**Kick-off: musical tightrope automaton as a carriage clock base**

Our clock dealers want a gilt base that lifts a carriage clock to eye level and gives a short show. Inside it a rope dancer performs to music. It will stand on a sideboard, be handed round among guests and be repaired by any clockmaker. We plan 40 a year.

**Case**
- At most 140 wide, 130 deep and 205 mm high, everything included; at most 3.5 kg.
- The clock stands on top: footprint 80 x 70 mm, load 15 N.
- The dancer is seen from the front and both sides. Clear front view at least 60 x 90 mm. The scene should look deeper than it is.
- The stage can be reached for dusting.
- Front and sides show only ornament and one small start control.

**Show**
- The dancer hops at least 3 mm, kicks each leg in turn (toe travel at least 10 mm) and swings his arms with the balancing pole at least 15 degrees, in time with the music. Nothing that moves him shows from the front.
- The tune is "Au clair de la lune" with a moving bass, in two keys. A show lasts 12 to 25 s and stops by itself at the end of the tune.
- At least six shows without attention.

**Power and handling**
- No battery and no lead. It is charged by hand, with at most 10 N at each of two fingers.
- Some owners will go on turning at the end: allow 0.56 N m there.
- It will be tilted and turned upside down. Afterwards it must play as before.
- Living rooms, 15 to 30 °C, household dust.

**Service and cost**
- ISO metric threads and ordinary clockmaker's tools. The music and drive must come out without disturbing the scene.
- Works cost €3,000. At this volume, tooling has to be paid for by very few pieces.

## Design

## What the brief loads

Three loads matter.

- **The clock:** 15 N, which must not reach the glass.
- **The winding hand:** 0.56 N m at the end of winding.
- **Gravity the wrong way up:** small loose limbs can leave the parts that push them.

The figure and its carrier weigh only about 10 g, so their motions need accuracy more than strength.

## One spring, hidden under the scene

| Choice | Taken | Alternative | Why it loses |
|---|---|---|---|
| Figure drive | cams on the music cylinder's arbor | second spring and train | needs its own governor and stop, and drifts further from the music with every tune |
| Winding | upright barrel, key underneath | horizontal barrel, key at the side | leaves a winding hole in a visible face |
| Path to the figure | rods in a tree stump behind him | wires up through his legs | the ankle is 1.9 mm thick, and both legs must swing |
| Last governor step | two-start worm, 21:1 | two spur steps | one more arbor and wheel to make and pivot |

The movement lies between the feet and the stage. That leaves a front window of 70 x 102 mm. The rear is a door with a mirror facing the dancer, which gives both depth and access.

## From barrel to air brake

The barrel has 48 contrate teeth and the cylinder pinion 24, so one barrel turn plays two tunes. A finger and Maltese cross limit winding to four turns: eight shows.

The governor steps up 80/8 x 48/8 x 42/2 = 1,260 times to a four-vaned fly. I estimate 16 s a tune fully wound and 21 s run down. The worm's lead angle is 25 degrees, because a wheel cannot drive a shallow worm. Its foot stands on a hard ball.

| Axis | Needs | Has |
|---|---|---|
| Key | 144 N mm (estimate); on wings about 20 mm apart at the fingers, 7 N each | 10 N allowed |
| Cylinder | two plucks, 2 x 0.6 N x 8.25 mm = 10 N mm; four levers, an estimated 9 N mm | 82 / 2 = 41 N mm run down, about 34 after friction |
| Arms and pole | 1.5 g at 10 mm = 0.15 N mm | pushed up by the cam, return by weight |

The surplus at the cylinder goes into the fly. When the tune ends, a lever's nose drops into a hole in the cylinder wheel and its finger catches an arm on the fly shaft. The fly is held only by a light spring, so it slips and spares the worm.

## Thirty-six teeth for sixteen notes

A pin that meets a ringing tooth buzzes. Notes that return soon therefore have several teeth, which take turns. At 1.2 mm pitch, 36 teeth fit a 45 mm cylinder with 52 pins. The top tooth, 7.9 mm long, is lifted 0.3 mm: 1.5 x 206,000 x 0.22 x 0.3 / 7.9² = 330 MPa, before any stress raiser at its root. The 20 lowest teeth have film dampers.

The tune is pinned at 45 / 4 = 11.25 degrees a beat, because a hop takes 45 degrees of the cylinder. At 11 degrees the two would drift apart by 30 x 0.25 / 11 = 0.7 beat in a tune. From the first note to the last, 30 beats take 337.5 degrees. The first pin therefore waits at 19 degrees above the horizontal, 2 degrees short of its damper, and the last leaves its tooth about 10 degrees before the stop. He lands within about 0.2 beat of the beat: six times on a note, and once in the rest that ends each half of the tune.

## Making him hop, then kick

Each lever touches its cam 17 mm from its pivot and works its rod at 47.5 mm, a ratio of 2.79. A 1.25 mm lobe lifts the body 3.5 mm.

The limb cams carry the same hop, so only their extra height moves a limb. The leg cam's extra 0.55 mm becomes 1.5 mm at the rod. A rocker on the figure's carrier turns this into about 25 degrees at the hip, and the toe, 29 mm below, swings 12 mm. The arm cam's extra 0.36 mm gives about 20 degrees.

Turned over, a rocker could drop past the tail it presses. A gate behind the carrier stops each rocker both ways, and a keeper under the stage holds the carrier in and facing forward. A slotted rest keeps the stop lever level with the fly's arm.

## A case that spares its glass

Four brass posts carry the clock. The panes end 1 mm short at head and foot, in felt. The top's flat is 90 x 80 mm, which takes the clock. Solid, the top could weigh 104 x 94 x 9 mm x 8.4 g/cm³ = 0.74 kg, so it is a shell with a 1.5 mm roof. Plinth and frieze have 2 mm walls, and the ledge has a 2 mm deck.

## Forty a year: no dedicated moulds

The figure has eleven resin parts of nine shapes. At an assumed €2,000 a mould, that is €450 a product in the first year, so they are printed. The same reasoning puts flat parts on the laser and foliage in lost wax.

| Pieces | Material | Process | What it asks of the shape |
|---|---|---|---|
| Plinth, frieze, ledge, bosses, mounts, top | brass CC754S, gilt | lost wax, machined | even walls, drilled seats |
| Barrel bridge, key, stump | brass CC754S | lost wax | bores finished afterwards |
| Posts | brass C360, gilt | drawn section, sawn | constant section |
| Door, jambs | brass C360, gilt | laser and milling; milling | open rebates |
| Frames, ceiling, bedplate, stage floor, cams | brass C260 | laser; cam edges milled | flat blanks |
| Barrel, cylinder, wheels | brass C360 | turned, hobbed | round blanks |
| Cocks and blocks | brass C360 | milled | plain outlines |
| Arbors, pinions, worm | 42CrMo4 | turned, hobbed; worm hardened | run-out for the cutter |
| Comb | spring steel | milled, sawn, ground | straight slits |
| Stopwork, ratchet, click | hardened spring steel | laser | no bends |
| Cam levers, carrier | nickel silver | laser | 1 mm flat |
| Stop lever | steel S355 | laser, bent | one bend |
| Figure without skirt and pole, ground, plants | resin, painted | printed | pegs and sockets |

Glass, mainspring, screws, studs, dowel and spring pins, washers, nuts and the ball are bought.

## Closing it, and opening it again

1. The figure goes into its stump, and the stage is screwed to the ledge.
2. The glazed body goes over it and is screwed from below.
3. Corner studs, bosses, frieze and plinth follow, drawn up by the feet.
4. The rods go in from below, then the complete movement. Its bedplate floats on M3 screws in 3.8 mm holes until a 4 mm tongue finds a 4.2 mm slot in the stage floor. That lines the levers up with the rods.
5. Trip knob, bottom cover and key close it.

For service the case is turned over. Key, cover, trip knob and four bed screws then release the movement, while the keeper holds the figure in. If the case stood upright without its movement, the figure could sink about 3 mm, the keeper would leave its pin and the push rods would fall out. That calls for a keeper pin 2 mm longer and a catch for the rods; neither is in the model yet. There are no cables or hoses. The only cord is the tightrope.

## Check against the brief

| Target | Verdict |
|---|---|
| 140 x 130 x 205 mm | met: 126 x 116 x 185 |
| 3.5 kg | to be tested: estimated at 2.6 to 3 kg |
| Clock 80 x 70 mm, 15 N | met: flat 90 x 80; roof about 2.2 x 15 / 1.5² = 15 MPa, posts under 1 MPa, where cast brass yields at 80 MPa or more |
| Front view 60 x 90 mm | met: 70 wide, 100 above the ground |
| Depth, stage access | met: mirrored door opens 100 degrees |
| Only ornament and one control | met: the trip knob is the one control, and the ledge's front lip has no hole, since even a 1 mm one would show |
| Hop 3 mm, toe 10 mm, arms 15 degrees | met: 3.5 mm, 12 mm, about 20 degrees |
| In time with the music | met: a hop takes 45 degrees of the cylinder, and so do four beats, 4 x 11.25 |
| Tune in two keys, moving bass | met: both are pinned on the cylinder |
| Drive hidden from the front | partly missed: hidden straight on, but from an angle the black arm to his back shows. Question to the buyer before release: may it? Leaves beside him would cover it, but also part of the side view; the model has none there |
| Show 12 to 25 s, self-stopping | to be tested: 16 to 21 s estimated |
| Six shows | met: eight, by the stopwork |
| No battery or lead | met |
| 10 N at each finger | to be tested: 7 N estimated |
| 0.56 N m at the end | to be tested |
| Turned upside down | to be tested: rockers, carrier and stop lever have stops |
| Living rooms, 15 to 30 °C, dust | to be tested: glass, door and cover enclose it, without seals |
| Service | met with the case upside down: metric slotted screws; the movement lifts out and the scene stays |
| €3,000 | not costed: parts, gilding, assembly and the die for the posts' drawn section must be priced before release; one spring, laser blanks and printed figure serve it |

These weak spots stay open.

- **Overwinding:** the torque passes through the stopwork into the barrel and the stopped train. The arbor's 2.4 mm square under the stop finger sees 560 / (0.208 x 13.8) = 195 MPa. The 3 mm winding square sees 100 MPa, and more where the ratchet's 1 mm pin pierces it. The Maltese cross and its M2 screw take this load too, and have still to be worked out.
- **Comb:** the short teeth have little fatigue margin at their roots. The corners there are drawn sharp: they need radii, then a fatigue sum and an endurance run.
- **Speed:** it depends on friction in the worm. If a timed tune falls outside 12 to 25 s, the fly's vanes must change in size.
- **Spares:** bridge, cocks, comb, blocks, lever standard and governor plates have their pin holes reamed with their mates, so they do not interchange between movements. A spare has to be supplied without these holes, for the clockmaker to drill and ream in place. Only a spare comb has to come already pinned to a new block, since the block's dowel holes are blind and lie under the comb.

design.py (build123d, millimetres) builds the pieces and their assembly, and ends with product, the parts list, where each made piece names the folder of its shop programs. Its other words: bodies: what moves as one, the first standing still; joins: how the copies of a body hold; joints: a tree, each at 0 in the pose drawn; flexible: thin and springy; stops: copies that meet at the end of a range; couples: gears, screws, belts and cables; followers: pushed along until they touch; plucks: bent aside at the tip; springs: their two ends; cables: drawn only; order: each copy with the way it comes from, and how far; show: about six seconds of the product at work; teeth: the notes of a comb; pushed: stays until it is moved on; bends: pressed aside as the other moves; in_place: wound, tied or threaded where it sits; carries: the load of its use; yearly: how many are made in a year; spec: the ratings, loads, sizes and flows of such a product; drives: what moves each axis; tools: tool points with their payload; tolerances: datums, sizes and fits that matter, by piece. Part 1 of 4:

FILE: design.py
"""Musical tightrope automaton in a gilt carriage clock base."""

import math
from collections import namedtuple

from build123d import *


UP, DOWN, RIGHT, LEFT, BACK, FRONT = (0, 0, 1), (0, 0, -1), (1, 0, 0), (-1, 0, 0), (0, 1, 0), (0, -1, 0)
STANDING = (Align.CENTER, Align.CENTER, Align.MIN)
CORNERS = [(1, 1), (-1, 1), (-1, -1), (1, -1)]
PITCH = {1.6: 0.35, 2: 0.4, 2.5: 0.45, 3: 0.5}  # ISO metric coarse threads
CHEESE_HEAD = {1.6: (3, 1.1, 0.4), 2: (3.8, 1.4, 0.5), 3: (5.5, 2, 0.8)}  # ISO 1207: diameter, height, slot
CLEAR = {1.6: 1.8, 2: 2.4, 3: 3.4}  # ISO 273 clearance holes
STEADY_D, STEADY_L, TIGHT_D, EASY_D = 2.5, 8, 2.48, 2.53  # ISO 2338 steady pins and their holes
Bore = namedtuple("Bore", "kind at along d depth through", defaults=[False])  # kind: drill, ream, steady (reamed through both pieces), tap or sink

# Case levels
Z_PLINTH, Z_FRIEZE, Z_LEDGE, Z_BODY, Z_TOP, HEIGHT = 8.5, 30, 50, 61, 176, 185
BODY_H = Z_TOP - Z_BODY

# Base
BOSS_X, BOSS_Y = 49, 44
BOSS_R, BOSS_LOBES, BOSS_GROOVE, BOSS_RIB_ANGLE, BOSS_H = 14, 10, 0.93, 2.5, Z_LEDGE - Z_FRIEZE
BOSS_BORE = 15
BLOCK_AF = 27.5
STUD_X, STUD_Y = 47.5, 42.5
STUD_L, STUD_TOP = 52, 56
FOOT_D, FOOT_RIM, FOOT_NECK_D, FOOT_STEP = 15.5, 3.2, 6.5, 0.4
BEAD_H, BEAD_OUT, GROOVE_H, GROOVE_IN = 1.8, 0.3, 0.8, 0.5
FRIEZE_X, FRIEZE_Y, FRIEZE_STEP, FRIEZE_STEP_H = 51, 46, 2, 3
WALL, SPIGOT, CAST_R, CAST_PLAY, NICHE_R = 2, 1, 0.6, 0.3, BOSS_R + 0.2
BAY_X, BAY_Y = 52.7, 47.7
Z_COVER, COVER_T = 10, 0.5
COVER_SCREWS = [(12 * sx, 45.2 * sy) for sx, sy in CORNERS]
BED_SCREWS = [(26 * sx, 44 * sy) for sx, sy in CORNERS]
Z_BAND, Z_SHELF, Z_STEP = 52.3, 56.3, 58.6
PEDESTAL_AF, STEP_OUT = 21, 2.5
TWIST_PITCH, TWIST_SKEW, TWIST_IN = 4.2, 40, 1.9
CARTOUCHE_HALF, Z_CARTOUCHE = 18, 56.6
CARTOUCHE_PEGS, PEG_D = [(-3, -2), (3, -2)], 1.6
DECK_OPENING = 70

# Glazed body
BODY_X, BODY_Y, FRAME_T = 48, 43, 2
WINDOW_MARGIN, Z_SILL, Z_LINTEL = 13, 68, 170
FRAME_GROOVE, GLASS_GROOVE, POST_SCREW_IN = 5.3, 9, 5.5  # from the body's corner
GLASS_T, GLASS_IN, GLASS_BEVEL = 3, 2.3, 3
GLASS_PLAY, GLAZING_GAP, GLAZING_T, GLAZING_L = 0.4, 1, 1.5, 60
POST_FACE = 8.6
Z_PEARLS, PEARLS, PEARL_PITCH, PEARL_NICK = 131, 11, 1.5, 0.4  # beading on the post's corner, between the mounts
POST_SCREWS = [((BODY_X - POST_SCREW_IN) * sx, (BODY_Y - POST_SCREW_IN) * sy) for sx, sy in CORNERS]
Z_LOWER_SCREW, Z_UPPER_SCREW = 75.5, 155
Z_LOWER_PIN, Z_UPPER_PIN, MOUNT_PIN_D, MOUNT_PIN_L, MOUNT_SCREW_L = 104, 166, 1.2, 4, 16
TOP_X, TOP_Y, TOP_R, TOP_BEAD_H, TOP_STEP_H = 52, 47, 8, 2.8, 1.4
CEILING_X, CEILING_Y, CEILING_T = 49, 44, 1.5
TOP_SCREWS = [(22 * sx, 31 * sy) for sx, sy in CORNERS]

# Door
DOOR_W, DOOR_GAP = 69.4, 0.3
DOOR_T, DOOR_H, HINGE_X = 4, BODY_H - 2 * DOOR_GAP, -31.9
HINGE_Y = BODY_Y - DOOR_T / 2
SIGHT_W, SIGHT_H, Z_MIRROR, BEZEL_W, BEZEL_GROOVE, BEZEL_R = 48, 83, 120, 4.4, 0.4, 1
MIRROR_LAP, MIRROR_T, FELT_T, FELT_SQUEEZE, DOOR_BACK_T = 3, 2, 1, 0.3, 0.6
DOOR_BACK_BREAK = 0.2  # chamfer round the outer face
DOOR_SCREWS = [(22 * sx, 49 * sy) for sx, sy in CORNERS]
KNOB_X, KNOB_D, SPINDLE_D, SQUARE = -31.3, 9, 4, 3  # seen from the rear
SQUARE_HOLE = SQUARE + 0.05
Z_DOOR_PINHOLE = 165

# Movement
Z_BED, BED_T, BED_FLOAT_D = 17, 2.5, 3.8  # the bed floats on its screws until the fork's tongue has found the stage
STEADY_OUT = 2  # the steady pins stand out under the bed, to be drawn
SOLE_L, SOLE_H, SOLE_PINS = 17, 6.5, 11  # the foot of a cock: a screw between two steady pins
AXIS_Y, AXIS_Z = 2, 35.6
BARREL_X, BARREL_R, BARREL_BORE_R, BARREL_H, BARREL_TOP = -27, 15.2, 13.6, 9.9, 2.1
Z_BARREL = Z_BED + 0.3
Z_STOPWORK = Z_BARREL + BARREL_H
LID_T, LID_D, CORE_D, LID_JOURNAL_D, ARBOR_D, PIVOT_D = 1, 28.2, 7, 5, 4, 2
SPRING_W, SPRING_T, SPRING_TURNS, Z_HOOK = 6.5, 0.28, 18, 21.7  # 144 N mm wound, 82 N mm after four turns
HOOK_SHANK_D, HOOK_SHANK_L, HOOK_NECK_D, HOOK_HEAD_D, HOOK_STEP = 2, 1.5, 2.6, 3.4, 0.4
CROWN_TEETH, PINION_TEETH, CROWN_MODULE, CROWN_ANGLE, CROWN_DEPTH, PINION_ANGLE = 48, 24, 0.6, 30, 1.05, 25
CROWN_FACE, PINION_SHIFT = 1, -0.5  # a thin rim and a profile shift (in modules) keep the pinion's tips out of the contrate's roots
Z_CROWN = AXIS_Z - (PINION_TEETH / 2 + PINION_SHIFT) * CROWN_MODULE
STEEL_T = 1.2  # ratchet, click, stopwork and stop lever
CROSS_AT, CROSS_R, LOCK_R, FINGER_R, FINGER_SQUARE = 7.5, 4.9, 3.5, 4.2, 2.4
CROSS_STEP, CROSS_SLOT, CROSS_ROOT_R, FINGER_NECK, FINGER_RELIEF, FINGER_ROOT = 60, 2.1, 2.35, 1.2, 1.6, 2.4
RATCHET_TEETH, RATCHET_R, RATCHET_ROOT = 18, 7, 5.9
Z_RATCHET = Z_BED - BED_T - 0.05 - STEEL_T
CLICK_AT = (BARREL_X + 7.6, AXIS_Y - 9)
BUSH_D, BUSH_H, BUSH_FLANGE_D, BUSH_FLANGE_H = 3, 1.35, 4.6, 0.65
LEAF_L, LEAF_T, LEAF_ROOT, LEAF_TIP, LEAF_FILLET, LEAF_HOOK, LEAF_SCREWS = 18, 0.8, 0.6, 0.35, 1, 2.3, (2.1, 6.3)
CLICK_LEAF_AT, STOP_LEAF_AT = (BARREL_X + 10.6, AXIS_Y + 15), (-17.5, 25.6)
RATCHET_PIN_D, RATCHET_PIN_L, Z_RATCHET_PIN = 1, 6, Z_RATCHET - 0.55  # ISO 8752 spring pin
Z_KEY_SEAT, KEY_SOCKET, KEY_D, KEY_SPAN = 8.2, 3.8, 6, 24
Z_BRIDGE, BRIDGE_T, BRIDGE_FRONT, STOP_AT = 31.3, 1.7, (BARREL_X, -17.5), (-24, 21)
BRIDGE_PINS = [(BARREL_X - 4.6, -17.5), (-12, 25.4)]
LUG_X0, LUG_X1 = -19.5, -17
REST_X, REST_L, REST_W, REST_SLOT_L, REST_SLOT, REST_LIP = BARREL_X - 3.2, 10, 2.4, 8, 1.6, 1.5  # the slotted rest of the stop lever
CYLINDER_X, CYLINDER_L, CYLINDER_D, CYLINDER_BORE = -0.1, 45, 15, 12
CAP_T, CAP_HUB = 1, 3
PIN_D, PIN_L, PIN_TIP_R = 0.6, 1.75, 8.25  # the pins stand on the floors of blind holes
COCK_X0, COCK_T, COCK_W = 45.2, 3, 8
PINION_X, WHEEL_X, WHEEL_T, HUB_D = -14, -10.6, 1.5, 7

# Comb and tune ("Au clair de la lune" in two keys, in semitones up from the lowest tooth)
PHRASE = [(0, 24), (1, 24), (2, 24), (3, 26), (4, 28), (6, 26), (8, 24), (9, 28), (10, 26), (11, 26), (12, 24)]  # beat, note
BASS = [0, 16, 19, 17, 0, 19, 7, 23, 0, 19, 7, 17, 12, 19, 16]
TUNE = sorted((beat + start, note + key) for start, key in ((0, 0), (16, 5)) for beat, note in [*PHRASE, *enumerate(BASS)])
# A note that returns soon has several teeth, which take turns: each rings for eight beats at least.
SCALE = [0, 0, 5, 5, 7, 7, 12, 12, 16, 17, 17, 17, 19, 19, 19, 21, 22, 23, 24, 24, 24, 24, 24, 26, 26, 26, 28, 28, 29, 29, 29, 31, 31, 31, 33, 33]
PLUCKED = [SCALE.index(note) + [n for _, n in TUNE[:k]].count(note) % SCALE.count(note) for k, (_, note) in enumerate(TUNE)]
COMB_PITCH, COMB_SLOT, COMB_T, COMB_X, COMB_BASE, COMB_SCREW_IN = 1.2, 0.4, 2.5, 1.4, 9, 5.5
LOWEST_HZ, LONGEST_TOOTH, SHORTEST_TOOTH, SOUND_SPEED = 440, 24, 8, 5.12e6  # the last in steel, mm a second
RELIEF_T, COMB_SHOULDER = 0.6, 1  # the teeth are milled to RELIEF_T from below, and ground to their notes from above
BASS_TEETH, WEIGHT_AT, WEIGHT_L = 6, 4.5, (9, 4)  # these have weights, which shorten up the scale
DAMPED_TEETH, DAMPER_T, DAMPER_BACK, DAMPER_SEAT, DAMPER_FREE, DAMPER_BEND_R, DAMPER_ANGLE = 20, 0.1, 0.25, 1.5, 2.4, 1, 7
Z_TIP, TOOTH_LIFTS = AXIS_Z + 3.6, (0.5, 0.3)  # lowest and highest tooth; a pluck takes 0.2 N in the bass and up to 0.6 N in the melody
Z_COMB = Z_TIP + RELIEF_T - COMB_T
COMB_TIP_Y, TREBLE_TIP_Y = (round(AXIS_Y + math.sqrt(PIN_TIP_R ** 2 - (Z_TIP + lift - AXIS_Z) ** 2), 2) for lift in TOOTH_LIFTS)
TOOTH_X = [COMB_X + COMB_PITCH * k for k in range(len(SCALE))]
BEAT_ANGLE, FIRST_PIN = 11.25, 19  # four beats to a hop; at rest the first pin is short of its damper, and the last is past its tooth
PINS = [(TOOTH_X[tooth], FIRST_PIN - BEAT_ANGLE * beat) for tooth, (beat, _) in zip(PLUCKED, TUNE)]

# Governor: 1,260 turns of the fly to one of the cylinder, which takes 16 s wound and 21 s run down
MODULE, WHEEL_TEETH, SECOND_TEETH, WORM_WHEEL_TEETH, LEAVES, SHIFT, BACKLASH = 0.4, 80, 48, 42, 8, 0.4, 0.06
WORM_STARTS, WORM_ANGLE = 2, 25
WORM_LEAD = WORM_STARTS * math.pi * MODULE / math.cos(math.radians(WORM_ANGLE))
WORM_PITCH_R = WORM_STARTS * MODULE / math.sin(math.radians(WORM_ANGLE)) / 2
WORM_WHEEL_R = WORM_WHEEL_TEETH * MODULE / math.cos(math.radians(WORM_ANGLE)) / 2
SECOND_ANGLE, THIRD_ANGLE = 158, 231
PLATE_X0, PLATE_X1, PLATE_T = -17.5, -8.5, 1.5  # inner faces of the governor plates
SMALL_PIVOT_D, SMALL_PIVOT_HOLE, SEAT_D, WHEEL_BORE, SMALL_WHEEL_T = 1.2, 1.25, 2.03, 2, 1
SECOND_WHEEL_X, WORM_X = -15.8, -13.6
Z_WORM_FOOT, Z_WORM, WORM_L, WORM_SHAFT_D, WORM_PIVOT_D, WORM_PIVOT_HOLE = 28, 30.6, 5.8, 1.5, 0.7, 0.75
Z_FLY, FLY_W, FLY_H, FLY_T, STOP_ARM_R = 57.6, 19.6, 8, 0.2, 5  # the vanes hang from Z_FLY
FLY_SPRING_WIRE, FLY_SPRING_D, FLY_SPRING_COILS, FLY_SPRING_FREE = 0.2, 2.1, 16, 14.5  # 0.5 N: the fly slips at 0.15 N mm, ten times its running torque
WORM_COCK_X, WORM_COCK_W, WORM_COCK_OFF, Z_WORM_COCK = -2.8, 6, 0.8, 58.8
PLATE_SCREWS, PLATE_PINS = [(-19.2, 20.3), (-34, 26)], [(-15.2, 20.3), (-38, 26.4)]
GOVERNOR_SCREW, GOVERNOR_PINS = (-13, -30), [(-13, -22.5), (-13, -37.5)]
Z_STOP, STOP_HOLE_D, STOP_NOSE, STOP_LAP, TRIP_ANGLE = 45, 3.2, 1.2, 1.7, 6
Z_REST = Z_STOP - 0.1
TAB_X, Z_TRIP, TRIP_STEM_D, TRIP_HOLE_D, TRIP_HOLE_Y = -47.8, 41, 3, 6, 22.3

# Cams and levers at four stations, for left leg, body, arms and right leg
FIGURE_X, FIGURE_Y = -4.5, -5
STATIONS = [FIGURE_X + offset for offset in (-3, -1, 1, 3)]
CAM_R, CAM_T, CAM_PITCH, VALLEY_R, HOP, KICK, RAISE = 12, 1.2, 2, 3.5, 1.25, 0.55, 0.36
HOP_LOBES, KICK_LOBES, RAISE_LOBES = [HOP] * 8, [HOP + KICK, HOP + KICK, HOP, HOP] * 2, [HOP + RAISE, HOP] * 4
LEVER_Y, LEVER_Z, LEVER_T, NOSE_R, LEVER_SLOT, LEVER_PIN_L = -15, 51.5, 1, 1.2, 1.2, 16
STANDARD_Y0, STANDARD_Y1, Z_STANDARD, Z_SLOT = -21, -12.5, 54.2, 48.6
STANDARD_X, RETURN_SCREWS = -4.3, [(-10.6, -18.7), (1.6, -18.7)]
RETURN_T, RETURN_SET, RETURN_CLAMP_T = 0.2, 0.3, 1
FORK_Y, FORK_T, FORK_X0, FORK_X1, FORK_FOOT, Z_FORK, FORK_SCREWS = 19.5, 0.8, -14.5, 0.2, 7.5, 57.5, [(-12, 14.8), (-2.3, 14.8)]
TONGUE_W, TONGUE_LEAD, Z_TONGUE = 4, 1.5, 64.5
ROD_Y, ROD_D, ROD_HOLE, Z_ROD, Z_ROD_TOP, BAR_W = 32.5, 1, 1.15, 53.5, 127.5, 3
Z_KEEPER, KEEPER_W, KEEPER_T, KEEPER_NOTCH, KEEPER_PIN = 56.2, 2.4, 0.8, 0.5, (17, 27.5)

# Stage
STAGE_X, STAGE_Y, STAGE_T = 41, 36, 2
Z_STAGE, Z_GROUND = Z_BODY + STAGE_T, 69.5
STAGE_SCREWS = [(38 * sx, 15 * sy) for sx, sy in CORNERS]
STUMP_X, STUMP_FOOT, STUMP_DEPTH, Z_STUMP = -1.3, 13.2, 5.6, 133
STUMP_SCREWS, Z_GUIDE, GUIDE_T = [STUMP_X - 10.5, STUMP_X + 10.5], 122, 1
TRESTLE_Y, Z_TRESTLE, TRESTLE_ANGLE, TRESTLE_D, TRESTLE_L, TRESTLE_OVER = -23.5, 90.3, 35, 2, 34, 4.5
ROPE_D, Z_ROPE, ROPE_PEG_Y = 0.8, 92.6, -29.5
TALL_PLANTS, LOW_PLANTS, PLANT_ROOT_D = [(-20.5, -20, 0), (23, 12, 140)], [(1, -32, 20), (13.5, -14, 200)], 3

# Figure, about its own upright
Z_WAIST, Z_NECK, Z_SKULL, SKULL_R, TURBAN_TILT = 127.5, 141, 150.2, 3.9, 58
SHOULDER_Y, Z_SHOULDER, HIP_Y, Z_HIP, Z_KNEE, LEG_X = -0.5, 138, 1.2, 121.5, 105.5, 5
HANDS_X, POLE_Y, Z_POLE, POLE_TILT, POLE_D, POLE_L, POLE_X = (-12.3, 9.1), -10, 138.1, 7.5, 1.5, 63.5, -4
ELBOWS = (-11, -2.5, 133.2), (9.3, -2.8, 131.8)
SKIRT_STRIPS, SKIRT_STEP, SKIRT_T, SKIRT_R, SKIRT_BEND_R, SKIRT_ANGLE, STRIP_L, STRIP_ROOT_W, STRIP_W = 7, 36, 0.3, 4.6, 1.5, 71, 16, 2.7, 3.8
JOINT_PIN_D, JOINT_FIT, JOINT_RUN, COLLET_D, COLLET_T = 1.2, 1.25, 1.35, 2.8, 0.9
SHOULDER_SHAFT_D, SHOULDER_SHAFT_L, SHOULDER_FLAT, CRANK_T = 1.5, 16, 0.4, 1.5  # the flats lie SHOULDER_FLAT from the axis
ROCKER_Y, Z_ROCKER, HIP_NOSE, CRANK_NOSE, HIP_TAIL_W = 16, 131, 2.6, 3.4, 2.2
GATE_T, GATE_WEB, TAIL_FINGER, TENON = 0.8, 0.8, (-2, -0.8), (-1.5, 0.5)  # finger and tenon by their heights over the rocker pin
ROCKER_DROP, ROCKER_RISES = -1, (6.5, 4.5, 6.5)  # degrees, for left leg, arms and right leg

# Foliage: rows of (along the face from the corner, height, rise over the ground of the relief, half-width)
LOWER_GROUND = [(61, -6.8, 4.6), (64, -6.4, 4.1), (67.5, -5.8, 3.5), (72, -6.6, 4.6), (77, -8, 5), (84, -7, 5.8), (91, -5.2, 6.1), (98, -4.8, 5.3), (105, -6.2, 4.3), (111, -5.6, 3.5), (117, -4.6, 3.3), (122, -3.8, 2.6), (127, -2.6, 2.3)]
LOWER_LEAVES = [
    [(2.2, 114.5, 0.7, 1.3), (1.4, 120, 1, 1.9), (0.8, 126, 0.7, 2), (1.2, 131, 0.6, 1.7), (2.8, 135.2, 1.5, 0.9)],
    [(0.4, 114, 0.8, 0.8), (-1.1, 119, 1.3, 1.4), (-2.5, 124, 1.3, 1.9), (-3.1, 128.2, 1.7, 1.4)],
    [(-1, 113.4, 0.7, 0.7), (-3.1, 116.8, 1.1, 1.2), (-5.4, 120, 1.3, 1.7), (-6.6, 122.2, 1.7, 1.3)],
    [(-2.8, 108.8, 0.9, 0.7), (-3.3, 112, 1.2, 0.9), (-5, 114.4, 1.3, 0.85), (-7.2, 114.4, 1.5, 0.75)],
    [(4.6, 117.2, 1.7, 0.9), (2, 116, 1.9, 1), (0, 112.8, 1.7, 1), (0, 107.5, 1.3, 0.9), (1.8, 100, 1.1, 0.8), (3.5, 92, 1, 0.8), (3.7, 83, 0.9, 0.7)],
    [(3.7, 109, 1, 1), (4.7, 103, 1.1, 1.2), (5.9, 96, 1.2, 1.3), (6.5, 90, 1.5, 1.4), (6.1, 84.5, 1.2, 1.2)],
    [(3.6, 75, 0.7, 1.1), (5.4, 78.5, 1.4, 1.6), (6.9, 81.5, 2.4, 1.5), (8, 83, 3, 0.8)],
    [(-9.2, 106, 1.5, 1), (-7, 108.2, 1.8, 1.15), (-3.8, 106.8, 1.9, 1.2), (-1, 102, 1.7, 1.15), (1, 95.5, 1.4, 1), (1.7, 89, 1, 0.8)],
    [(-6.6, 104.4, 0.9, 0.7), (-4.4, 101.5, 1.1, 1.1), (-2.6, 96.5, 1, 1), (-1.9, 91, 0.8, 0.7)],
    [(-0.9, 95.2, 2.3, 1.1), (1, 91, 2, 1.6), (1.7, 85, 1.7, 1.5), (0.3, 79, 1.8, 1.5), (-3.2, 75, 2.1, 1.4), (-7.2, 74.4, 2, 1.1), (-10, 77.4, 1.7, 0.9), (-9.2, 81, 1.7, 0.8), (-6.6, 81.8, 1.9, 0.7)],
    [(-1.6, 89.4, 1.5, 0.8), (-0.4, 85.5, 1.3, 1), (-1.4, 80.6, 1.2, 0.9), (-4, 77.4, 1.2, 0.7)],
    [(-4, 81.4, 0.9, 0.7), (-2.9, 86, 1.2, 1), (-4.4, 91.5, 1.3, 1.2), (-8.2, 96.2, 1.2, 0.8)],
    [(-5.3, 82.6, 0.8, 0.6), (-4.8, 86, 1.1, 0.9), (-6.1, 89.8, 1.1, 1), (-7.8, 91.8, 1, 0.7)],
    [(-7.2, 82.9, 0.8, 0.6), (-6.5, 85.4, 1, 0.8), (-7.5, 88, 0.9, 0.7)],
    [(5.2, 73, 1.4, 1), (2.4, 70.8, 1.6, 1.3), (-2, 70, 1.5, 1.3), (-6, 71, 1.4, 1), (-8.6, 73, 1, 0.7)],
    *[[(u, 62.2, 1.2, 1.1), (u + 0.1, 64, 1.1, 1.3), (u * 0.85, 66.4, 1, 0.7)] for u in (-6.2, -3.5, -0.9, 1.8)],
    [(4.7, 62.2, 1.3, 1.1), (4.3, 64, 1.1, 1.3), (3.5, 66.4, 1, 0.7)]]
LOWER_BERRIES = [(3.6, 110.8, 2.2, 1.7), (-8.9, 104.6, 2.1, 1.6), (-6.6, 78.6, 2.2, 2), (-5.6, 111.8, 1.6, 1.25)]
UPPER_GROUND = [(147, -3.5, 2.4), (152, -5, 3.4), (158, -5.8, 3.6), (165, -6.8, 3), (171, -6.4, 2.5), (175.6, -6, 2.4)]
UPPER_LEAVES = [
    [(0.8, 168.5, 0.5, 0.9), (1.1, 171.5, 0.7, 1.3), (1.7, 174.4, 1, 1.1)],
    [(-1.7, 168.5, 0.7, 0.9), (-1.9, 171.5, 1, 1.3), (-2, 174.5, 1.4, 1.05)],
    [(-4.2, 169, 0.6, 0.8), (-4.9, 171.8, 0.9, 1.3), (-5.8, 174.3, 1.3, 1.1)],
    [(-2.6, 157.2, 1.4, 0.8), (-4.8, 156.6, 1.9, 1.7), (-7.2, 156.4, 1.5, 0.8)],
    [(-1.6, 158.4, 1.2, 0.8), (-3.2, 160, 1.8, 1.4), (-5.2, 160.6, 1.4, 0.7)],
    [(3.2, 152, 0.9, 0.9), (4.6, 155, 1.9, 1.7), (5.2, 157.6, 2.8, 1.3), (4.4, 160, 2.2, 0.7)],
    [(0.2, 150, 1, 0.9), (-0.6, 146.6, 1.8, 2), (-2, 143, 1.1, 0.8)],
    [(-2.6, 151, 0.9, 0.7), (-3.7, 149, 1.4, 1.2), (-4.1, 146.8, 1, 0.7)],
    [(1.9, 150, 0.9, 0.8), (2.4, 147.4, 1.3, 1.2), (1.9, 144.6, 0.8, 0.7)]]
UPPER_BERRIES = [(0.6, 161.4, 1.9, 1.2), (2.7, 162.6, 1.3, 1.05)]
UPPER_ROSES = [(-0.3, 154.6, 3.3, 4.8), (-6.7, 165.2, 2.7, 3.8), (0.3, 166.8, 2.6, 3.3)]
RELIEF_EDGE = 2.3


def polar(radius, angle, centre=(0, 0)):
    return centre[0] + radius * math.cos(math.radians(angle)), centre[1] + radius * math.sin(math.radians(angle))


SECOND_AT = polar(MODULE * (WHEEL_TEETH + LEAVES) / 2, SECOND_ANGLE, (AXIS_Y, AXIS_Z))
THIRD_AT = polar(MODULE * (SECOND_TEETH + LEAVES) / 2, THIRD_ANGLE, SECOND_AT)
WORM_Y = THIRD_AT[0] - WORM_WHEEL_R - WORM_PITCH_R
DIAGONAL = Vector(1, 1, 0).normalized()
POLE_WAY = Vector(math.cos(math.radians(POLE_TILT)), 0, -math.sin(math.radians(POLE_TILT)))
WRIST_WAY = Vector(BACK) * 0.8 + POLE_WAY.cross(Vector(FRONT)) * 0.6
TURBAN_WAY = Vector(0, *reversed(polar(1, TURBAN_TILT)))


def on_pole(x):
    return Vector(0, POLE_Y, Z_POLE) + POLE_WAY * (x / POLE_WAY.X)


def sole(x, y):
    """The screw and the two steady pins of a foot that runs to the right from x."""
    return (x + SOLE_L / 2, y), [(x + (SOLE_L + side * SOLE_PINS) / 2, y) for side in (-1, 1)]


def tooth_length(x):
    return LONGEST_TOOTH + (SHORTEST_TOOTH - LONGEST_TOOTH) * (x - TOOTH_X[0]) / (TOOTH_X[-1] - TOOTH_X[0])


COCK_SCREW, COCK_PINS = sole(COCK_X0 + COCK_T - SOLE_L, AXIS_Y)
STANDARD_SCREW, STANDARD_PINS = sole(STANDARD_X, (STANDARD_Y0 + STANDARD_Y1) / 2)
WORM_COCK_SCREW, WORM_COCK_PINS = sole(WORM_COCK_X, WORM_Y + WORM_COCK_OFF)
COMB_SCREWS, COMB_DOWELS, COMB_FEET, COMB_PINS = ([(x, round(COMB_TIP_Y + tooth_length(x) + back, 1)) for x in xs] for xs, back in (
    ((5.4, 22.4, 39.4), COMB_SCREW_IN), ((11.4, 33.4), COMB_SCREW_IN), ((15, 30), COMB_BASE / 2), ((6, 39), COMB_BASE / 2)))


def drill(bores):
    """Cuts holes: blind ones end in the drill's point, and a thread has its core hole beyond it."""
    tools = []
    for b in bores:
        r, end = b.d / 2, b.depth
        side = [(0, -0.5), (r, -0.5), (r, end)]
        if b.kind == "sink":
            side = [(0, 0), (b.d, 0), (r, r), (r, end)]
        if b.kind == "tap" and not b.through:
            r, end = r - PITCH[b.d] / 2, end + 2 * PITCH[b.d]
            side += [(r, b.depth), (r, end)]
        side.append((0, end + 0.6 * r * (not b.through)))
        section = Face(Wire.make_polygon([(x, 0, z) for x, z in side]))
        tools.append(Plane(b.at, z_dir=b.along) * Solid.revolve(section, 360, Axis.Z))
    add(tools, mode=Mode.SUBTRACT)


def holes(kind, points, d, thickness):
    """Holes through a plate that lies on z = 0."""
    return [Bore(kind, (x, y, thickness), DOWN, d, thickness, True) for x, y in points]


def limb(start, end, r0, r1):
    way = Vector(end) - Vector(start)
    plane = Plane(start, z_dir=way)
    return Solid.make_cylinder(r0, way.length, plane) if r0 == r1 else Solid.make_cone(r0, r1, way.length, plane)


def rounded_rows(rows):
    """The rows with one more between each two, on a smooth curve."""
    ends = [tuple(2 * a - b for a, b in zip(*rows[:2])), *rows, tuple(2 * b - a for a, b in zip(*rows[-2:]))]
    middles = [tuple((9 * (b + c) - a - d) / 16 for a, b, c, d in zip(*ends[k:k + 4])) for k in range(len(rows) - 1)]
    return [row for pair in zip(rows, middles) for row in pair] + [rows[-1]]


def lobe(rows, back=-1):
    """A leaf or scroll in relief along rows of (x, y, crest, half-width); its flanks are upright, so that it draws from the die."""
    rows = rounded_rows(rows)
    ways = [(Vector(*rows[min(k + 1, len(rows) - 1)][:2]) - Vector(*rows[max(k - 1, 0)][:2])).normalized() for k in range(len(rows))]
    stations = [(Vector(x, y), way, h, w) for (x, y, h, w), way in zip(rows, ways)]
    tips = [(p + way * (0.8 * w * sign), way, h - 0.5 * w, 0.5 * w) for (p, way, h, w), sign in ((stations[0], -1), (stations[-1], 1))]
    sections = []
    for p, way, h, w in [tips[0], *stations, tips[1]]:
        a, b, c, d, e = (p + Vector(-way.Y, way.X) * (w * s) + Vector(0, 0, z) for s, z in ((-1, back), (-1, h - 0.8 * w), (0, h), (1, h - 0.8 * w), (1, back)))
        sections.append(Wire([Edge.make_line(a, b), Edge.make_three_point_arc(b, c, d), Edge.make_line(d, e), Edge.make_line(e, a)]))
    return Solid.make_loft(sections)


def berry(x, y, h, r, back=-1):
    """A dome in relief."""
    rim, top = (r, 0, h - 0.8 * r), (0, 0, h)
    side = Wire([*Wire.make_polygon([top, (0, 0, back), (r, 0, back), rim], close=False).edges(), Edge.make_tangent_arc(top, RIGHT, rim)])
    return Pos(x, y) * Solid.revolve(Face(side), 360, Axis.Z)


def rose(x, y, h, r):
    """A bud in two rings of petals."""
    petals = [lobe([(*polar(r * (ring + 0.05 * k), start + 360 * n / count + sweep * k, (x, y)), h - drop * r - 0.06 * r * abs(k), r * width * (1 - 0.3 * abs(k))) for k in (-1, 0, 1)])
              for count, ring, width, drop, sweep, start in ((5, 0.76, 0.24, 0.2, 27, 10), (3, 0.42, 0.18, 0.06, 42, 50)) for n in range(count)]
    return [berry(x, y, h, 0.21 * r), Solid.make_cylinder(0.72 * r, h + 1 - 0.42 * r, Plane((x, y, -1))), *petals]


def ground_height(ground, u, z):
    """How far the ground of a mount's relief stands off the frame."""
    z = min(max(z, ground[0][0]), ground[-1][0])
    (z0, u0, s0), (z1, u1, s1) = next(pair for pair in zip(ground, ground[1:]) if z <= pair[1][0])
    t = (z - z0) / (z1 - z0)
    edge, spine = u0 + t * (u1 - u0), s0 + t * (s1 - s0)
    return RELIEF_EDGE + (spine - RELIEF_EDGE) * math.sin(math.pi / 2 * min(max((u - edge) / (spine - edge), 0), 1))


def base_plan(across_flats, inset=0.0, centre=(BOSS_X, BOSS_Y), face=None):
    """Four straight faces between four octagonal corner blocks."""
    a = across_flats / 2 - inset
    s = a * math.tan(math.pi / 8)
    face = across_flats / 2 * math.tan(math.pi / 8) - inset if face is None else face
    corner = [(face, face - a - s), (a, -s), (a, s), (s, a), (-s, a), (face - a - s, face)]
    return [((centre[0] + x) * sx, (centre[1] + y) * sy) for sx, sy in CORNERS for x, y in corner[::sx * sy]]


def niched(half_x, half_y, radius, z=0):
    """A rectangle that gives way to the four bosses."""
    face = Face.make_rect(2 * half_x, 2 * half_y).cut(*[Pos(BOSS_X * sx, BOSS_Y * sy) * Face(Wire.make_circle(radius)) for sx, sy in CORNERS])
    return Pos(0, 0, z) * face.faces()[0]


def gear_outline(teeth, module, shift=0.0, pressure=20, helix=0, backlash=BACKLASH, addendum=1.0):
    """Involute teeth, the first on +x."""
    stretch = 1 / math.cos(math.radians(helix))
    r = teeth * module * stretch / 2
    angle = math.atan(math.tan(math.radians(pressure)) * stretch)
    base, root, tip = r * math.cos(angle), r - (1.25 - shift) * module, r + (addendum + shift) * module
    half = (math.pi * module * stretch / 2 + 2 * shift * module * math.tan(angle) - backlash) / (2 * r) + math.tan(angle) - angle

    def flank(radius, side, k):
        roll = math.acos(min(base / radius, 1))
        return polar(radius, 360 * k / teeth + side * math.degrees(half - math.tan(roll) + roll))

    start, edges = max(root, base), []
    radii = (start, (start + tip) / 2, tip)
    for k in range(teeth):
        edges += [Edge.make_three_point_arc(*(flank(q, side, k) for q in radii)) for side in (-1, 1)]
        edges += [Edge.make_line(flank(root, side, k), flank(start, side, k)) for side in (-1, 1) if start > root]
        edges.append(Edge.make_three_point_arc(flank(tip, -1, k), polar(tip, 360 * k / teeth), flank(tip, 1, k)))
        edges.append(Edge.make_line(flank(root, 1, k), flank(root, -1, k + 1)))
    return Face(Wire(edges))


def mesh_turn(line, teeth, leaves):
    """The turn of a pinion that lies in the direction line from a wheel with a tooth on +x."""
    return (line + 180 + 180 / leaves + line * teeth / leaves) % (360 / leaves)


def turned(profile):
    """Revolves points (r, z) about Z; a third number is the radius of the arc that ends there, convex if positive."""
    with BuildSketch(Plane.XZ) as section:
        with BuildLine():
            for a, b in zip(profile, profile[1:] + profile[:1]):
                RadiusArc(a[:2], b[:2], -b[2]) if len(b) > 2 else Line(a[:2], b[:2])
        make_face()
    return revolve(section.sketch, Axis.Z)


# ---------------------------------------------------------------- base

FOOT_PROFILE = [(0, 0), (FOOT_D / 2 - 1.4, 0), (FOOT_D / 2, 1.6, 1.62), (FOOT_D / 2 - 1.4, FOOT_RIM, 1.62), (FOOT_D / 2 - 1.4, FOOT_RIM + FOOT_STEP),
                (FOOT_NECK_D / 2 + 1, 4.6), (FOOT_NECK_D / 2 + 1, 4.6 + FOOT_STEP), (FOOT_NECK_D / 2, 6, -1.05), (FOOT_NECK_D / 2, Z_PLINTH), (0, Z_PLINTH)]
FOOT_HOLES = [Bore("tap", (0, 0, Z_PLINTH), DOWN, 3, 5.2)]


def make_foot():
    with BuildPart() as foot:
        turned(FOOT_PROFILE)
        drill(FOOT_HOLES)
    return foot.part


PLINTH_H = Z_FRIEZE - Z_PLINTH
PLINTH_HOLES = [*[Bore("drill", (STUD_X * sx, STUD_Y * sy, 0), UP, CLEAR[3], PLINTH_H + SPIGOT, True) for sx, sy in CORNERS],
                *[Bore("tap", (x, y, Z_BED - Z_PLINTH), UP, 3, 6.5) for x, y in BED_SCREWS],
                *[Bore("tap", (x, y, Z_COVER + COVER_T - Z_PLINTH), UP, 2, 5) for x, y in COVER_SCREWS]]


def make_plinth(machined=True):
    deck = PLINTH_H - WALL
    with BuildPart() as plinth:
        with BuildSketch():
            Polygon(*base_plan(BLOCK_AF), align=None)
        extrude(amount=PLINTH_H)
        with BuildSketch():
            Polygon(*base_plan(BLOCK_AF, -BEAD_OUT), align=None)
        extrude(amount=BEAD_H)
        with BuildPart(mode=Mode.SUBTRACT) as hollows:  # in the corner blocks, round the stud posts
            with BuildSketch() as plan:
                with GridLocations(2 * BOSS_X, 2 * BOSS_Y, 2, 2):
                    RegularPolygon(BLOCK_AF / 2 - WALL, 8, major_radius=False, rotation=22.5)
                fillet(plan.vertices(), 2)
                with GridLocations(2 * STUD_X, 2 * STUD_Y, 2, 2):
                    Circle(3.5, mode=Mode.SUBTRACT)
            extrude(amount=deck)
            fillet(hollows.edges().group_by(Axis.Z)[-1], CAST_R)
        extrude(niched(BAY_X, BAY_Y, NICHE_R - CAST_PLAY), deck, dir=UP, mode=Mode.SUBTRACT)
        extrude(niched(FRIEZE_X + CAST_PLAY, FRIEZE_Y + CAST_PLAY, NICHE_R - CAST_PLAY), PLINTH_H, dir=UP, mode=Mode.SUBTRACT)
        for points, z, radius in ((BED_SCREWS, Z_BED, 3), (COVER_SCREWS, Z_COVER + COVER_T, 2.4)):  # lugs
            with BuildSketch(Plane.XY.offset(z - Z_PLINTH)):
                for x, y in points:
                    with Locations((x, y)):
                        Circle(radius)
                    with Locations((x, (y + math.copysign(BAY_Y + 0.5, y)) / 2)):
                        Rectangle(2 * radius, BAY_Y + 0.5 - abs(y))
            extrude(amount=Z_PLINTH + deck - z)
        with BuildSketch(Plane.XY.offset(PLINTH_H)):  # spigots for the bosses
            with GridLocations(2 * BOSS_X, 2 * BOSS_Y, 2, 2):
                Circle(BOSS_BORE / 2 - CAST_PLAY)
        extrude(amount=SPIGOT)
        if machined:
            with BuildSketch(Plane.XY.offset(BEAD_H)):
                Polygon(*base_plan(BLOCK_AF, -1), align=None)
                Polygon(*base_plan(BLOCK_AF, GROOVE_IN), align=None, mode=Mode.SUBTRACT)
            extrude(amount=GROOVE_H, mode=Mode.SUBTRACT)
            drill(PLINTH_HOLES)
    return plinth.part


FRIEZE_HOLES = [Bore("drill", (-FRIEZE_X, TRIP_HOLE_Y, Z_TRIP - Z_FRIEZE), RIGHT, TRIP_HOLE_D, WALL, True)]


def make_frieze(machined=True):
    with BuildPart() as frieze:
        with BuildSketch():
            Rectangle(2 * (FRIEZE_X + FRIEZE_STEP), 2 * (FRIEZE_Y + FRIEZE_STEP))
        extrude(amount=FRIEZE_STEP_H + 1)
        chamfer(frieze.edges().group_by(Axis.Z)[-1], 1, FRIEZE_STEP - 0.2, reference=frieze.faces().sort_by(Axis.Z)[-1])
        with GridLocations(2 * BOSS_X, 2 * BOSS_Y, 2, 2):
            Cylinder(NICHE_R - 1.2, BOSS_H, mode=Mode.SUBTRACT)
        extrude(niched(FRIEZE_X, FRIEZE_Y, NICHE_R, -SPIGOT), BOSS_H + 2 * SPIGOT - CAST_PLAY, dir=UP)
        extrude(niched(FRIEZE_X - WALL, FRIEZE_Y - WALL, NICHE_R + WALL, -SPIGOT), BOSS_H + 2 * SPIGOT, dir=UP, mode=Mode.SUBTRACT)
        if machined:
            drill(FRIEZE_HOLES)
    return frieze.part


def make_boss():
    """A melon of broad lobes with a narrow rib between each two."""
    with BuildPart() as boss:
        for k in range(-4, 5):
            z = BOSS_H / 8 * k
            r, step = math.sqrt(BOSS_R ** 2 - z ** 2), 360 / BOSS_LOBES
            with BuildSketch(Plane.XY.offset(z)):
                with BuildLine():
                    for n in range(BOSS_LOBES):
                        for middle, half, crest in ((step * n, step / 2 - BOSS_RIB_ANGLE, r), (step * (n + 0.5), BOSS_RIB_ANGLE, r * (BOSS_GROOVE + 0.02))):
                            ThreePointArc(polar(r * BOSS_GROOVE, middle - half), polar(crest, middle), polar(r * BOSS_GROOVE, middle + half))
                make_face()
        loft()
        Cylinder(BOSS_BORE / 2, BOSS_H + 2, mode=Mode.SUBTRACT)
    return boss.part


LEDGE_H, LEDGE_LIP = Z_BODY - Z_LEDGE, 1.4
BAND_X, BAND_Y = (half + BLOCK_AF / 2 * math.tan(math.pi / 8) for half in (BOSS_X, BOSS_Y))
SIDES = [(0, -BAND_Y, 0), (BAND_X, 0, 90), (0, BAND_Y, 180), (-BAND_X, 0, 270)]
POST_SEAT = 6  # depth of the post screws' heads in the ledge
LEDGE_HOLES = [*[Bore("tap", (STUD_X * sx, STUD_Y * sy, 0), UP, 3, STUD_TOP - Z_LEDGE + 0.7) for sx, sy in CORNERS],
               *holes("drill", POST_SCREWS, CLEAR[3], LEDGE_H), *holes("drill", STAGE_SCREWS, CLEAR[2], LEDGE_H),
               Bore("ream", (HINGE_X, HINGE_Y, LEDGE_H), DOWN, 2.05, 2.5),
               *[Bore("drill", (*polar(u, turn, (x, y)), Z_CARTOUCHE + v - Z_LEDGE), (*polar(1, turn + 90), 0), PEG_D + 0.15, 2.5) for x, y, turn in SIDES for u, v in CARTOUCHE_PEGS]]


def make_twist_bead():
    """One turn of the ribbon moulding."""
    with BuildPart() as bead:
        with BuildSketch():
            Ellipse(2.4, 1.25)
            split(bisect_by=Plane.XZ)
        revolve(axis=Axis.X, revolution_arc=180)
        extrude(bead.faces().filter_by(Plane.XY), 2, dir=DOWN)
    return bead.part


def twist_places():
    plan, places = base_plan(BLOCK_AF, TWIST_IN), []
    for a, b in zip(plan, plan[1:] + plan[:1]):
        length, turn = math.dist(a, b), math.degrees(math.atan2(b[1] - a[1], b[0] - a[0]))
        if length > 2 * CARTOUCHE_HALF:
            spots = [side * (CARTOUCHE_HALF + 2.5 + TWIST_PITCH * k) for side in (-1, 1) for k in range(int((length / 2 - CARTOUCHE_HALF) / TWIST_PITCH))]
        else:
            spots = [-0.55 * TWIST_PITCH, 0.55 * TWIST_PITCH]
        places += [Location((*polar(length / 2 + s, turn, a), Z_SHELF + 1.3 - Z_LEDGE), (0, 0, turn + TWIST_SKEW)) for s in spots]
    return places


def make_ledge(machined=True):
    pedestals = base_plan(PEDESTAL_AF, centre=(STUD_X, STUD_Y), face=STEP_OUT)
    bead, places = make_twist_bead(), twist_places()
    with BuildPart() as ledge:
        with BuildSketch():
            Polygon(*base_plan(BLOCK_AF, 0.6, face=FRIEZE_Y + LEDGE_LIP - BOSS_Y), align=None)
        extrude(amount=Z_BAND - Z_LEDGE)
        with BuildSketch(Plane.XY.offset(Z_BAND - Z_LEDGE)):
            Polygon(*base_plan(BLOCK_AF), align=None)
        extrude(amount=Z_SHELF - Z_BAND)
        for z, plan in ((Z_SHELF, base_plan(BLOCK_AF)), (Z_STEP, pedestals)):
            with BuildSketch(Plane.XY.offset(z - Z_LEDGE)):
                Polygon(*plan, align=None)
        loft(ruled=True)
        with BuildSketch(Plane.XY.offset(Z_STEP - Z_LEDGE)):
            Polygon(*pedestals, align=None)
        extrude(amount=Z_BODY - Z_STEP)
        with BuildPart(mode=Mode.SUBTRACT) as hollow:  # under the deck
            with BuildSketch():
                add(niched(BODY_X, BODY_Y, NICHE_R + WALL))
                with Locations((HINGE_X - 0.8, HINGE_Y + 0.5)):
                    Circle(3.6, mode=Mode.SUBTRACT)
            extrude(amount=LEDGE_H - WALL)
            fillet(hollow.edges().group_by(Axis.Z)[-1], CAST_R)
        extrude(niched(FRIEZE_X + CAST_PLAY, FRIEZE_Y + CAST_PLAY, NICHE_R - CAST_PLAY), SPIGOT, dir=UP, mode=Mode.SUBTRACT)
        with BuildSketch():
            RectangleRounded(DECK_OPENING, DECK_OPENING, 6)
        extrude(amount=LEDGE_H, mode=Mode.SUBTRACT)
        with Locations(*POST_SCREWS):
            Cylinder(3.2, POST_SEAT, align=STANDING, mode=Mode.SUBTRACT)
        if machined:
            drill(LEDGE_HOLES)
        with Locations(*places):
            add(bead)
    return ledge.part


CARTOUCHE_BACK = -3
CARTOUCHE_SEAT = [(-20, 0), (Z_SHELF - Z_CARTOUCHE + 0.1, 0), (Z_STEP - Z_CARTOUCHE + 0.1, STUD_Y + STEP_OUT - BAND_Y), (20, STUD_Y + STEP_OUT - BAND_Y), (20, -20), (-20, -20)]


def make_cartouche_relief():
    leaves = [[(-4.3, 0, 2.3, 1.5), (-2.3, 0, 2.9, 2.6), (0, 0, 3.1, 2.95), (2.3, 0, 2.9, 2.6), (4.3, 0, 2.3, 1.5)],
              [(-5.6, 1.6, 1.5, 0.6), (-3.3, 3.2, 1.6, 0.7), (0, 3.7, 1.7, 0.8), (3.3, 3.2, 1.6, 0.7), (5.6, 1.6, 1.5, 0.6)],
              [(-5.6, -1.6, 1.55, 0.6), (-3.3, -3, 1.65, 0.7), (0, -3.4, 1.75, 0.75), (3.3, -3, 1.65, 0.7), (5.6, -1.6, 1.55, 0.6)]]
    scrolls = [[(6.8, 2.2, 1.7, 0.6), (9, 2.6, 1.9, 0.8), (10.9, 0.6, 2, 0.9), (10, -2, 1.9, 0.85), (7.2, -2.4, 1.7, 0.65)],
               [(11.4, -0.6, 1.3, 0.7), (13.4, 0.9, 1.2, 1.3), (15.6, 1.3, 0.6, 1.2), (17, 0.7, 0.2, 0.7)]]
    with BuildPart() as relief:
        with BuildSketch(Plane.XY.offset(CARTOUCHE_BACK)):
            Ellipse(10.6, 3.1)
        extrude(amount=1 - CARTOUCHE_BACK)
        add([lobe(rows, CARTOUCHE_BACK) for rows in leaves + [[(side * x, *rest) for x, *rest in rows] for rows in scrolls for side in (-1, 1)]])
        add([berry(side * 8.2, 0.1, 2.6, 1.5, CARTOUCHE_BACK) for side in (-1, 1)])
    return relief.part


def cartouche_pegs():
    return [limb((x, y, 0.5), (x, y, -2), PEG_D / 2, PEG_D / 2) for x, y in CARTOUCHE_PEGS]


def make_cartouche():
    relief = make_cartouche_relief()
    with BuildPart() as cartouche:
        add(relief)
        with BuildSketch(Plane.YZ):
            Polygon(*CARTOUCHE_SEAT, align=None)
        extrude(amount=CARTOUCHE_HALF + 2, both=True, mode=Mode.SUBTRACT)
        add(cartouche_pegs())
    return cartouche.part


def make_bottom_cover():
    with BuildPart() as cover:
        extrude(niched(BAY_X - 0.3, BAY_Y - 0.3, NICHE_R + 0.2), COVER_T, dir=UP)
        drill(holes("drill", COVER_SCREWS, CLEAR[2], COVER_T) + holes("drill", [(BARREL_X, AXIS_Y)], KEY_D + 1.5, COVER_T))
    return cover.part


# ---------------------------------------------------------------- glazed body

POST_HOLES = [Bore("tap", (-POST_SCREW_IN, -POST_SCREW_IN, 0), UP, 3, 8), Bore("tap", (-POST_SCREW_IN, -POST_SCREW_IN, BODY_H), DOWN, 3, 7.5),
              Bore("drill", (-POST_FACE, -POST_FACE, Z_LOWER_SCREW - Z_BODY), DIAGONAL, 2.2, POST_FACE / DIAGONAL.X, True),
              Bore("sink", (-POST_FACE, -POST_FACE, Z_UPPER_SCREW - Z_BODY), DIAGONAL, 2.2, POST_FACE / DIAGONAL.X, True),
              *[Bore("drill", (0, 0, z - Z_BODY), -DIAGONAL, MOUNT_PIN_D + 0.15, MOUNT_PIN_L / 2 + 0.5) for z in (Z_LOWER_PIN, Z_UPPER_PIN)]]


def make_post(machined=True):
    """A reeded section with a groove for frame and pane to each side; its origin is the body's corner."""
    plate, glass, lip = -FRAME_T - 0.1, -GLASS_IN - GLASS_T - 0.2, -6.7
    with BuildPart() as post:
        with BuildSketch():
            with BuildLine():
                Line((0, 0), (-0.8, 0.8))
                ThreePointArc((-0.8, 0.8), (-1.5, 1.05), (-2.2, 0.7))
                ThreePointArc((-2.2, 0.7), (-3.4, 0.2), (-4.7, 0.75))
                ThreePointArc((-4.7, 0.75), (-6, 1.2), (-7.1, 0.45))
                Polyline((-7.1, 0.45), (-7.1, 0.05), (-FRAME_GROOVE, 0.05), (-FRAME_GROOVE, plate), (-GLASS_GROOVE, plate), (-GLASS_GROOVE, glass),
                         (-GLASS_GROOVE - 3, glass), (-GLASS_GROOVE - 3, lip), (-2 * POST_FACE - lip, lip), (-POST_FACE, -POST_FACE))
                mirror(about=Plane((0, 0, 0), z_dir=(1, -1, 0)))
            make_face()
        extrude(amount=BODY_H)
        if machined:
            with BuildSketch(Plane((0, 0, Z_PEARLS - Z_BODY), x_dir=DIAGONAL, z_dir=(1, -1, 0))):
                with GridLocations(0, PEARL_PITCH, 1, PEARLS, align=Align.MIN):
                    Polygon((-PEARL_NICK, 0), (0.2, -PEARL_NICK - 0.2), (0.2, PEARL_NICK + 0.2), align=None)
            extrude(amount=3, both=True, mode=Mode.SUBTRACT)
            drill(POST_HOLES)
    return post.part


MOUNT_SEAT = [(0.05, -30), (0.05, -8.15), (1.35, -6.75), (1.35, -1.35), (-1.35, 1.35), (-6.75, 1.35), (-8.15, 0.05), (-30, 0.05), (-30, -30)]
LOWER_MOUNT_HOLES, UPPER_MOUNT_HOLES = ([Bore("tap", (0, 0, screw - Z_BODY), DIAGONAL, 2, 4.4), Bore("drill", (0, 0, pin - Z_BODY), DIAGONAL, MOUNT_PIN_D + 0.05, MOUNT_PIN_L / 2)]
                                        for screw, pin in ((Z_LOWER_SCREW, Z_LOWER_PIN), (Z_UPPER_SCREW, Z_UPPER_PIN)))


MITRE = Plane((0, 0, 0), z_dir=(1, -1, 0))

def make_wing(ground, leaves, berries, roses=()):
    """The relief on one side of a corner."""
    sections = []
    for z, edge, spine in ground:
        a, b, c, d, e = (Vector(u, z, h) for u, h in ((edge, -1), (edge, RELIEF_EDGE), ((edge + spine) / 2, 0.3 * RELIEF_EDGE + 0.7 * spine + 0.05), (spine + 1, spine), (spine + 1, -1)))
        sections.append(Wire([Edge.make_line(a, b), Edge.make_three_point_arc(b, c, d), Edge.make_line(d, e), Edge.make_line(e, a)]))
    relief = [Solid.make_loft(sections), *(lobe([(u, z, ground_height(ground, u, z) + rise, w) for u, z, rise, w in rows]) for rows in leaves),
              *(berry(u, z, ground_height(ground, u, z) + rise, r) for u, z, rise, r in berries),
              *(petal for u, z, rise, r in roses for petal in rose(u, z, ground_height(ground, u, z) + rise, r))]
    with BuildPart() as wing:
        add([Pos(0, 0, -Z_BODY) * (Plane.YZ * solid) for solid in relief], clean=False)
    return wing.part


def make_mount(wing, bores):
    """Foliage that wraps the corner: one wing, mitred and mirrored."""
    with BuildPart() as mount:
        add(wing, clean=False)
        split(bisect_by=MITRE)
        with BuildSketch(Plane.XY.offset(-1)):
            Polygon(*MOUNT_SEAT, align=None)
        extrude(amount=BODY_H + 2, mode=Mode.SUBTRACT)
        mirror(about=MITRE)
        drill(bores)
    return mount.part


def make_lower_mount():
    return make_mount(make_wing(LOWER_GROUND, LOWER_LEAVES, LOWER_BERRIES), LOWER_MOUNT_HOLES)


def make_upper_mount():
    return make_mount(make_wing(UPPER_GROUND, UPPER_LEAVES, UPPER_BERRIES, UPPER_ROSES), UPPER_MOUNT_HOLES)


def make_frame(half):
    with BuildPart() as frame:
        with BuildSketch():
            Rectangle(2 * (half - FRAME_GROOVE - 0.15), BODY_H - 0.25, align=(Align.CENTER, Align.MIN))
            with Locations((0, (Z_SILL + Z_LINTEL) / 2 - Z_BODY)):
                Rectangle(2 * (half - WINDOW_MARGIN), Z_LINTEL - Z_SILL, mode=Mode.SUBTRACT)
        extrude(amount=FRAME_T)
    return frame.part


def make_front_frame():
    return make_frame(BODY_X)


def make_side_frame():
    return make_frame(BODY_Y)


def make_pane(half):
    width, height = 2 * (half - GLASS_GROOVE - GLASS_PLAY), BODY_H - 2 * GLAZING_GAP
    with BuildPart() as pane:
        with BuildSketch():
            Rectangle(width, height)
        extrude(amount=GLASS_T - 1)
        with BuildSketch(Plane.XY.offset(GLASS_T - 1)):
            Rectangle(width, height)
        with BuildSketch(Plane.XY.offset(GLASS_T)):
            Rectangle(2 * (half - WINDOW_MARGIN - GLASS_BEVEL), Z_LINTEL - Z_SILL - 2 * GLASS_BEVEL)
        loft()
    return pane.part


def make_glazing_strip():
    """Felt at the head and foot of a pane, squeezed by a third."""
    with BuildPart() as strip:
        Box(GLAZING_L, GLASS_T, GLAZING_T, align=STANDING)
    return strip.part


CEILING_HOLES = holes("ream", [(HINGE_X, HINGE_Y)], 2.05, CEILING_T)


def make_ceiling():
    with BuildPart() as ceiling:
        with BuildSketch():
            RectangleRounded(2 * CEILING_X, 2 * CEILING_Y, 5)
            RectangleRounded(74, 54, 8, mode=Mode.SUBTRACT)
        extrude(amount=CEILING_T)
        drill(CEILING_HOLES + holes("drill", POST_SCREWS, CLEAR[3], CEILING_T) + holes("drill", TOP_SCREWS, CLEAR[2], CEILING_T))
    return ceiling.part


TOP_H = HEIGHT - Z_TOP
TOP_HOLES = [Bore("tap", (x, y, CEILING_T), UP, 2, 4.2) for x, y in TOP_SCREWS]


def make_top(machined=True):
    def plan(inset):
        RectangleRounded(2 * (TOP_X - inset), 2 * (TOP_Y - inset), TOP_R - 0.6 * inset)

    cove = TOP_BEAD_H + TOP_STEP_H
    with BuildPart() as top:
        with BuildSketch():
            plan(0)
        extrude(amount=TOP_BEAD_H)
        fillet(top.edges().group_by(Axis.Z)[-1], 1)
        fillet(top.edges().group_by(Axis.Z)[0], 0.7)
        with BuildSketch(Plane.XY.offset(TOP_BEAD_H)):
            plan(1.1)
        extrude(amount=TOP_STEP_H)
        fillet(top.edges().group_by(Axis.Z)[-1], 0.7)
        for z, inset in ((cove, 2), (cove + 1.9, 4.9), (TOP_H, 6.8)):
            with BuildSketch(Plane.XY.offset(z)):
                plan(inset)
        loft()
        with BuildSketch():  # seat of the ceiling and hollow above it
            RectangleRounded(2 * (CEILING_X + CAST_PLAY), 2 * (CEILING_Y + CAST_PLAY), 5)
        extrude(amount=CEILING_T, mode=Mode.SUBTRACT)
        for z, inset in ((CEILING_T, 4.3), (cove - 0.4, 4.8), (TOP_H - 1.5, 8)):
            with BuildSketch(Plane.XY.offset(z)):
                plan(inset)
        loft(ruled=True, mode=Mode.SUBTRACT)
        with Locations(*[(x, y, CEILING_T) for x, y in TOP_SCREWS]):
            Cylinder(2.5, TOP_H - CEILING_T - 1, align=STANDING)
        if machined:
            drill(TOP_HOLES)
    return top.part


# ---------------------------------------------------------------- door, built as seen from the rear

JAMB_W, JAMB_STOUT = WINDOW_MARGIN - FRAME_GROOVE - 0.1, WINDOW_MARGIN - GLASS_GROOVE - 0.1
JAMB_L, JAMB_T, STOP_LUG_L, STOP_LUG_W, STOP_LUG_H = BODY_H - 0.2, DOOR_T - 0.25, 9, 1.8, 4


def make_jamb():
    with BuildPart() as jamb:
        Box(JAMB_L, JAMB_W, FRAME_T, align=(Align.CENTER, Align.MIN, Align.MIN))
        Box(JAMB_L, JAMB_STOUT, JAMB_T, align=(Align.CENTER, Align.MIN, Align.MIN))
    return jamb.part


def make_hinge_jamb():
    """A lug beside each pivot stops the open door by its rails, clear of the mirror."""
    plain = make_jamb()
    with BuildPart() as jamb:
        add(plain)
        with GridLocations(JAMB_L - STOP_LUG_L, 0, 2, 1):
            Box(STOP_LUG_L, STOP_LUG_W, STOP_LUG_H, align=(Align.CENTER, Align.MIN, Align.MAX))
    return jamb.part


DOOR_MID = Z_BODY + BODY_H / 2 - Z_MIRROR
REBATE_W, REBATE_H, REBATE_R, REBATE_DEPTH = SIGHT_W + 2 * MIRROR_LAP + 2, SIGHT_H + 2 * MIRROR_LAP + 2, 2.2, MIRROR_T + FELT_T - FELT_SQUEEZE
DOOR_PIVOT_L, DOOR_PIVOT_IN, SIGHT_CHAMFER, HINGE_CHAMFER = 6, 4.2, 0.9, 1.2
DOOR_HOLES = [*[Bore("tap", (x, y, DOOR_T), DOWN, 1.6, 2.45) for x, y in DOOR_SCREWS], *holes("ream", [(KNOB_X, 0)], SPINDLE_D + 0.05, DOOR_T),
              Bore("drill", (-HINGE_X, Z_DOOR_PINHOLE - Z_MIRROR, 0), UP, 1.5, 1)]
DOOR_PIVOT_HOLES = [Bore("ream", (-HINGE_X, DOOR_MID + side * DOOR_H / 2, DOOR_T / 2), (0, -side, 0), 2.05, DOOR_PIVOT_IN + 0.3) for side in (-1, 1)]


def make_door():
    with BuildPart() as door:
        with BuildSketch():
            with Locations((0, DOOR_MID)):
                Rectangle(DOOR_W, DOOR_H)
            Rectangle(SIGHT_W, SIGHT_H, mode=Mode.SUBTRACT)
        extrude(amount=DOOR_T)
        with BuildSketch():  # the chamfer's corners are round
            RectangleRounded(SIGHT_W + 2 * SIGHT_CHAMFER, SIGHT_H + 2 * SIGHT_CHAMFER, SIGHT_CHAMFER + 0.1)
        with BuildSketch(Plane.XY.offset(SIGHT_CHAMFER + 0.05)):
            RectangleRounded(SIGHT_W - 0.1, SIGHT_H - 0.1, 0.05)
        loft(ruled=True, mode=Mode.SUBTRACT)
        with BuildSketch(mode=Mode.PRIVATE) as bezel:
            RectangleRounded(SIGHT_W + 2 * BEZEL_W, SIGHT_H + 2 * BEZEL_W, BEZEL_R)
        with BuildSketch(Plane.XZ):
            with Locations((SIGHT_W / 2 + BEZEL_W, BEZEL_GROOVE)):
                Polygon((0, 0), (-0.6, -0.6), (0.6, -0.6), align=None)
        sweep(path=bezel.wire(), mode=Mode.SUBTRACT)
        chamfer(door.edges().filter_by(Axis.Y).group_by(Axis.Z)[-1].sort_by(Axis.X)[-1], HINGE_CHAMFER)
        with BuildSketch(Plane.XY.offset(DOOR_T)):
            RectangleRounded(REBATE_W, REBATE_H, REBATE_R)
        extrude(amount=-REBATE_DEPTH, mode=Mode.SUBTRACT)
        drill(DOOR_HOLES + DOOR_PIVOT_HOLES)
    return door.part


def make_mirror(thickness=MIRROR_T):
    with BuildPart() as glass:
        Box(SIGHT_W + 2 * MIRROR_LAP, SIGHT_H + 2 * MIRROR_LAP, thickness, align=STANDING)
    return glass.part


def make_mirror_pad():
    return make_mirror(FELT_T)
